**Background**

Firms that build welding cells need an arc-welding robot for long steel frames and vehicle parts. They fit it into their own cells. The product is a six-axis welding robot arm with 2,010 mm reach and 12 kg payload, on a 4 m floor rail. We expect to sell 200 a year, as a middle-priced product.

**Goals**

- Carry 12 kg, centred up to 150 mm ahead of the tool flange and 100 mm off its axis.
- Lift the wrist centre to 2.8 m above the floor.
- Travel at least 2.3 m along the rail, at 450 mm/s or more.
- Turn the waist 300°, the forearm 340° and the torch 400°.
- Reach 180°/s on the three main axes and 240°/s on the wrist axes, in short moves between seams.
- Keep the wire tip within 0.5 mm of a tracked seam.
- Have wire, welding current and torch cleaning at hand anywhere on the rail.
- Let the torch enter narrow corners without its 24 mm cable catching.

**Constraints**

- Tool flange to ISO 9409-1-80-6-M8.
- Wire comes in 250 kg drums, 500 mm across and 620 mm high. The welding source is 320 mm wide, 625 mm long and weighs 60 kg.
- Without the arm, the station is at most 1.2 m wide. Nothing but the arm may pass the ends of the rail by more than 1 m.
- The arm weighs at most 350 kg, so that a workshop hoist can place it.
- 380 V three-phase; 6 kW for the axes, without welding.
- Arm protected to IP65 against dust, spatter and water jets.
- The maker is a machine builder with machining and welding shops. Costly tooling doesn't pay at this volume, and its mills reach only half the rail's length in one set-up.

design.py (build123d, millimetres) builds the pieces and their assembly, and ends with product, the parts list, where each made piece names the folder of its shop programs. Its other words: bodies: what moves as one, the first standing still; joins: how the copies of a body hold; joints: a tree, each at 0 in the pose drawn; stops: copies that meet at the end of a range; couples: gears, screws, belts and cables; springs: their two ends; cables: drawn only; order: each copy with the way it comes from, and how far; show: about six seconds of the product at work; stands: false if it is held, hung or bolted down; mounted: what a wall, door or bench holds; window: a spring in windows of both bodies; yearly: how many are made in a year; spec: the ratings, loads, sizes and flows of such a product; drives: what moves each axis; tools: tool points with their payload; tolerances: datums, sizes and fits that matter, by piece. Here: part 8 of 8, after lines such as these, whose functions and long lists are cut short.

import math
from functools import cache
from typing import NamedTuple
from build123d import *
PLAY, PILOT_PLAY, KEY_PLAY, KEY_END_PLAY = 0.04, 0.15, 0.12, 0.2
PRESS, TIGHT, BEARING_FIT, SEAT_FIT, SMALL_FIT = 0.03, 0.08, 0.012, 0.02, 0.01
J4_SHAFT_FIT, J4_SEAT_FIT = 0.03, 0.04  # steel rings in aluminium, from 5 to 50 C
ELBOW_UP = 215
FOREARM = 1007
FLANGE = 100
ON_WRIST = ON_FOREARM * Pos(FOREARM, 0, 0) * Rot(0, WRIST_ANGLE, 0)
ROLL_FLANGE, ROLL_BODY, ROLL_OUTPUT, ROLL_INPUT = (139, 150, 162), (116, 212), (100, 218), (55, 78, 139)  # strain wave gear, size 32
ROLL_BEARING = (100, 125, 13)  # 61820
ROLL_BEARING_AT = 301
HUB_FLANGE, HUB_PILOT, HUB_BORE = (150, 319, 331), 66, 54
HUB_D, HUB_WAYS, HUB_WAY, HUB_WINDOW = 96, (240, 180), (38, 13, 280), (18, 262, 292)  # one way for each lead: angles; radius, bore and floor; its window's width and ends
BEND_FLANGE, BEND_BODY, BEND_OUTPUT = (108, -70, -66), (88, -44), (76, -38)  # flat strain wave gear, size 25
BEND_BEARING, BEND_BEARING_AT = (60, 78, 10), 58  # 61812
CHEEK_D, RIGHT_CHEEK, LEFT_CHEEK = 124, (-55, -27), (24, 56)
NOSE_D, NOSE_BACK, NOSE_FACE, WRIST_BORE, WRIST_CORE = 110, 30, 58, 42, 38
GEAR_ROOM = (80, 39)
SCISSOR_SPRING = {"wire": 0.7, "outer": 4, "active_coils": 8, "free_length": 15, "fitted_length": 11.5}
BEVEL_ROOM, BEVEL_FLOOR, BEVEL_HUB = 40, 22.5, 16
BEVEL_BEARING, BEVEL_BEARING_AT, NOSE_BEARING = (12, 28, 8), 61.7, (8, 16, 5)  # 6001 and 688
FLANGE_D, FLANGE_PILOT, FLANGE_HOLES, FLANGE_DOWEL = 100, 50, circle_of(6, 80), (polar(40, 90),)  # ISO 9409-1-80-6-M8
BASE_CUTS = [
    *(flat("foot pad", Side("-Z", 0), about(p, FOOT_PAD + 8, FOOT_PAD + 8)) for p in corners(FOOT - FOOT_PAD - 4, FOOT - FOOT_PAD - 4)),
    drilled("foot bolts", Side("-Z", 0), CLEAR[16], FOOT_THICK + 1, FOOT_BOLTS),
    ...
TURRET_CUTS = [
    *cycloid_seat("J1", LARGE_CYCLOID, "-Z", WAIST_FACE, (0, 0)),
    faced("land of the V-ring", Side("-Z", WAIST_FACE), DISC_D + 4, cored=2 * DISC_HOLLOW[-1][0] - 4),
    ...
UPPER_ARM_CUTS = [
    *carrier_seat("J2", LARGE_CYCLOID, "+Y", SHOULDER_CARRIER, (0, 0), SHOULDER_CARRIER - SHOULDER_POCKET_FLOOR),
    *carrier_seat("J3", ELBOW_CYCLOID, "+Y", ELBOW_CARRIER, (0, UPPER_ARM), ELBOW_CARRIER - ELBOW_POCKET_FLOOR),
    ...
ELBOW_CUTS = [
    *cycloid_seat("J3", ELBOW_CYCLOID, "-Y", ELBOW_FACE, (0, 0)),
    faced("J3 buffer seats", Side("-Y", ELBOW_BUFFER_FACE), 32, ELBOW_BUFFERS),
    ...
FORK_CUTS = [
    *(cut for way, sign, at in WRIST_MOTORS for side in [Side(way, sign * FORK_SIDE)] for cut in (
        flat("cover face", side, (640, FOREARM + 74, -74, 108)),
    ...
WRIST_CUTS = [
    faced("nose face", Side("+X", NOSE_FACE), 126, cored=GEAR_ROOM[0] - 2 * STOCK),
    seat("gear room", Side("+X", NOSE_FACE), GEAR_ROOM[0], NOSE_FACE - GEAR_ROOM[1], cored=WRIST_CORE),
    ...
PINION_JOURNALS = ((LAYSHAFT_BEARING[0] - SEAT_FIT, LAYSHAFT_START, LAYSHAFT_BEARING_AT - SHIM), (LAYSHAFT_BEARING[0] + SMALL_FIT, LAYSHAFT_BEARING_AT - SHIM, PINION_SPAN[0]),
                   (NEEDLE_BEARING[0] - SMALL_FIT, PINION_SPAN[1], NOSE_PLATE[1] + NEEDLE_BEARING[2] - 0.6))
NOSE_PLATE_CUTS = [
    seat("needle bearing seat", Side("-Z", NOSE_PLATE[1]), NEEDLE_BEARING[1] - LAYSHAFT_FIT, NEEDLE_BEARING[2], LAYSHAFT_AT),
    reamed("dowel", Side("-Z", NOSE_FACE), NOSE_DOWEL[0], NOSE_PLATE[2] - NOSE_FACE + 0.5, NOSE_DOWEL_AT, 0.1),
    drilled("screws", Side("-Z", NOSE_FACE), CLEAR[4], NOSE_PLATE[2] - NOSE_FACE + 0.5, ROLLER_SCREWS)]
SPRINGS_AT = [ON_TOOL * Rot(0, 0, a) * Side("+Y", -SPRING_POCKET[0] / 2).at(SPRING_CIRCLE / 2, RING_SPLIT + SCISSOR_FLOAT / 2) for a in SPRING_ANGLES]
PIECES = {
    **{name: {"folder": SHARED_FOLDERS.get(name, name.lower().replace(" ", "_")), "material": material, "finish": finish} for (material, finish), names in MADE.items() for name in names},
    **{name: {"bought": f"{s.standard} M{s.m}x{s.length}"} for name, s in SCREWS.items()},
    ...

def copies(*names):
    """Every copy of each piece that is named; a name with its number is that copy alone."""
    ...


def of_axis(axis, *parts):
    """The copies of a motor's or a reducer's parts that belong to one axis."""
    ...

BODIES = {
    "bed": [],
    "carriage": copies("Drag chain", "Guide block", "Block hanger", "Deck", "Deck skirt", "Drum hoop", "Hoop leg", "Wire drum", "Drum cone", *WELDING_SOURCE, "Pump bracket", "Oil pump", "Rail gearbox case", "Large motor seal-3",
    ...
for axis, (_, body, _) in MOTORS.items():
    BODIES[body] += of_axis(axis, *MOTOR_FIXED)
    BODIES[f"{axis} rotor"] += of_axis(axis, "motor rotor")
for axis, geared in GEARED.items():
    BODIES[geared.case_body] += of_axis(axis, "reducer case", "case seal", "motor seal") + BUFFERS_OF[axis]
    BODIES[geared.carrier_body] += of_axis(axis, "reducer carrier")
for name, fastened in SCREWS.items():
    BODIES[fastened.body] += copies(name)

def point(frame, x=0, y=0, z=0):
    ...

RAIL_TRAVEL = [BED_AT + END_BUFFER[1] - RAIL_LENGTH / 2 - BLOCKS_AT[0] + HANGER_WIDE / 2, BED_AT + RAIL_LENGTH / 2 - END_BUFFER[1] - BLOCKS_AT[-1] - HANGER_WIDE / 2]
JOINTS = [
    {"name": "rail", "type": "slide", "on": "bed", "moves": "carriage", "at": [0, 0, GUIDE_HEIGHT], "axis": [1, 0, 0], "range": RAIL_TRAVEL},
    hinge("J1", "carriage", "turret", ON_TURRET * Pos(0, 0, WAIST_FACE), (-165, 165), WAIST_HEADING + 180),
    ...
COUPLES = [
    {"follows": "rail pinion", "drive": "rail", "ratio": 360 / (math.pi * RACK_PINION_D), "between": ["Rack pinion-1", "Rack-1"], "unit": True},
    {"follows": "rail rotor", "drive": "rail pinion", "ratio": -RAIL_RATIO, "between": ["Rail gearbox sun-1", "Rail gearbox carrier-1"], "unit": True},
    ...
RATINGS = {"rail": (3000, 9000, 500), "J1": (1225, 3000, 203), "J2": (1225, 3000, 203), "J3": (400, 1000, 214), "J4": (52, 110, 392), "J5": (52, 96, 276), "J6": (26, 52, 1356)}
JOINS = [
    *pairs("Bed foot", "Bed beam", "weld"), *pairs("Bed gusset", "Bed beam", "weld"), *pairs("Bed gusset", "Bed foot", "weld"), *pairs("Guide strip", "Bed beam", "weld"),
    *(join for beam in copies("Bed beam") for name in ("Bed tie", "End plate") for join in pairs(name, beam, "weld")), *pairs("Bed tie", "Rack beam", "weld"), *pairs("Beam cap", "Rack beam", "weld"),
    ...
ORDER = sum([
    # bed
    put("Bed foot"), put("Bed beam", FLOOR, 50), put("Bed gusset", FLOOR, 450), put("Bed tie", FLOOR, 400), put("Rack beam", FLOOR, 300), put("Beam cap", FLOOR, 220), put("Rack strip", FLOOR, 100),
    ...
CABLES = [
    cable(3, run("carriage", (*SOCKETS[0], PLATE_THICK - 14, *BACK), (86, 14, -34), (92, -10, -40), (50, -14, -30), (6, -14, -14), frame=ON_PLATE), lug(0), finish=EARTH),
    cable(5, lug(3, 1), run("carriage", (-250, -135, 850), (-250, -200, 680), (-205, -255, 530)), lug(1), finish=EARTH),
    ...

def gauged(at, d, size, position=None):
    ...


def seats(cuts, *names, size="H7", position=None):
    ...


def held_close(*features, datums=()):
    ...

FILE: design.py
# The seats that centre a reducer, its motor or a bearing are finished to a gauge. A bearing's seat is drawn at its mean interference; in aluminium its band comes to N7.
# A reducer's seat and its motor's are cut in one set-up, and so are both seats of J5. The J4 bearing's seat is bored after the gear's seat has been picked up with a probe;
# the gear has 0.15 of play there, and is screwed down only when hub and bearing have centred it. The nose plate is clocked until the layshaft runs free, and then its dowel is reamed.
TOLERANCES = {
    "Base": held_close(*seats(BASE_CUTS, "carrier pilot")),
    "Turret": held_close(*seats(TURRET_CUTS, "case seat", "motor spigot")),
    "Upper arm": held_close(*seats(UPPER_ARM_CUTS, "carrier pilot")),
    "Elbow housing": held_close(*seats(ELBOW_CUTS, "case seat", "J3 motor spigot", "J4 gear seat"), *seats(ELBOW_CUTS, "J4 bearing seat", size="JS7", position=0.07),
                                datums=((ROLL_FLANGE[2], ROLL_FLANGE[0] / 2 - 4, ELBOW_UP), (ROLL_FLANGE[2] - 4, -ROLL_FLANGE[0] / 2, ELBOW_UP))),
    "Roll hub": held_close(gauged((0, 0, ROLL_BEARING_AT + 4), ROLL_BEARING[0] + J4_SHAFT_FIT, "js6", 0.03), gauged((0, 0, ROLL_OUTPUT[1] - 1), HUB_PILOT, "H7"),
                           datums=((HUB_D / 2 - 3, 0, ROLL_OUTPUT[1] - 3), (HUB_PILOT / 2, 0, ROLL_OUTPUT[1] - 1))),
    "Wrist fork": held_close(*seats(FORK_CUTS, "J5 gear seat"), *seats(FORK_CUTS, "J5 bearing seat", size=[-0.021, 0.011], position=0.04),
                             datums=((FOREARM + BEND_BODY[0] / 2 + 5, BEND_FLANGE[2], 0), (FOREARM + BEND_BODY[0] / 2, BEND_FLANGE[2] + 4, 0))),
    "Wrist body": held_close(*seats(WRIST_CUTS, "J5 output pilot"), *seats(WRIST_CUTS, "trunnion pilot", position=0.05), *seats(WRIST_CUTS, "nose bearing seat", size="JS6"),
                             *seats(WRIST_CUTS, "layshaft bore", size=[-0.013, 0.008], position=0.03), gauged((NOSE_FACE - 1, 0, 0), GEAR_ROOM[0], "H7", 0.03),
                             datums=((0, BEND_OUTPUT[1], 0), (BEND_OUTPUT[0] / 2, BEND_OUTPUT[1] - 2, 0))),
    "Trunnion": held_close(gauged((0, 0, LEFT_CHEEK[1] - 0.5), BEVEL_ROOM - PLAY, "js6"), gauged((0, 0, BEND_BEARING_AT + 4), BEND_BEARING[0] + BEARING_FIT, "js6", 0.02),
                           gauged((0, 0, BEVEL_BEARING_AT + 4), BEVEL_BEARING[1] - SMALL_FIT, "JS6", 0.02),
                           datums=((BEVEL_ROOM / 2 + 5, 0, LEFT_CHEEK[1]), ((BEVEL_ROOM - PLAY) / 2, 0, LEFT_CHEEK[1] - 0.5))),
    "Nose plate": held_close(gauged((0, 0, NOSE_FACE - 0.5), GEAR_ROOM[0] - SEAT_FIT, "js6"), *seats(NOSE_PLATE_CUTS, "needle bearing seat", size="JS6", position=0.03),
                             datums=((0, NOSE_D / 2 - 5, NOSE_FACE), (0, (GEAR_ROOM[0] - SEAT_FIT) / 2, NOSE_FACE - 0.5))),
    "Pinion shaft": held_close(*(gauged((-d / 2, 0, (start + end) / 2), d, "js6") for d, start, end in PINION_JOURNALS)),
    "Tool flange": held_close(gauged((0, FLANGE_D / 2, FLANGE - 3), FLANGE_D, "h8"), gauged((0, 0, FLANGE - 3), FLANGE_PILOT, "H7")),
    "together": [["Pedestal foot", "Deck"], ["Wrist body", "Nose plate"]]}

product = {
    "name": "Six-axis welding robot on a floor rail",
    "yearly": 200,
    "pieces": PIECES,
    "bodies": BODIES,
    "joins": JOINS,
    "joints": JOINTS,
    "stops": [{"joint": "rail", "at": RAIL_TRAVEL[0], "between": ["Block hanger-1", "End buffer-3"]}, {"joint": "rail", "at": RAIL_TRAVEL[1], "between": ["Block hanger-4", "End buffer-2"]}],
    "couples": COUPLES,
    "springs": [{"copy": copy, "from": ["flange", point(place)], "to": ["flange", point(place, z=SCISSOR_SPRING["fitted_length"])], "window": True} for copy, place in zip(copies("Scissor spring"), SPRINGS_AT)],
    "drives": [{"joint": axis, "by": of_axis(axis, "motor stator", "motor rotor"), "rated": rated, "peak": peak, "speed": speed, "brake": True, **({"with": "J5"} if axis == "J6" else {})}
               for axis, (rated, peak, speed) in RATINGS.items()],
    "tools": [{"on": "Tool flange-1", "at": point(ON_WRIST, FLANGE), "payload_kg": 12}],
    "cables": CABLES,
    "tolerances": TOLERANCES,
    "order": ORDER,
    "show": [
        {"move": {"rail": -500, "J1": -8, "J2": 30, "J3": 12, "J5": 20}, "seconds": 1.2},
        {"move": {"rail": 200, "J6": 25}, "seconds": 1.4, "steady": True},
        {"move": {"rail": 500, "J1": 25, "J2": 38, "J3": -4, "J4": 35, "J5": 32, "J6": 130}, "seconds": 1.2},
        {"move": {"J1": -30, "J2": 20, "J3": 10, "J4": -45, "J5": 5, "J6": -110}, "seconds": 1.4},
        {"move": dict.fromkeys(RATINGS, 0), "seconds": 1.2}],
    "stands": False,
    "mounted": copies("Bed foot"),
    "spec": {"grams": 313000 + 1650000, "volts": 380, "watts": 6000, "ip": 65, "mates": [["Tool flange-1", "PCD 80"]]}}
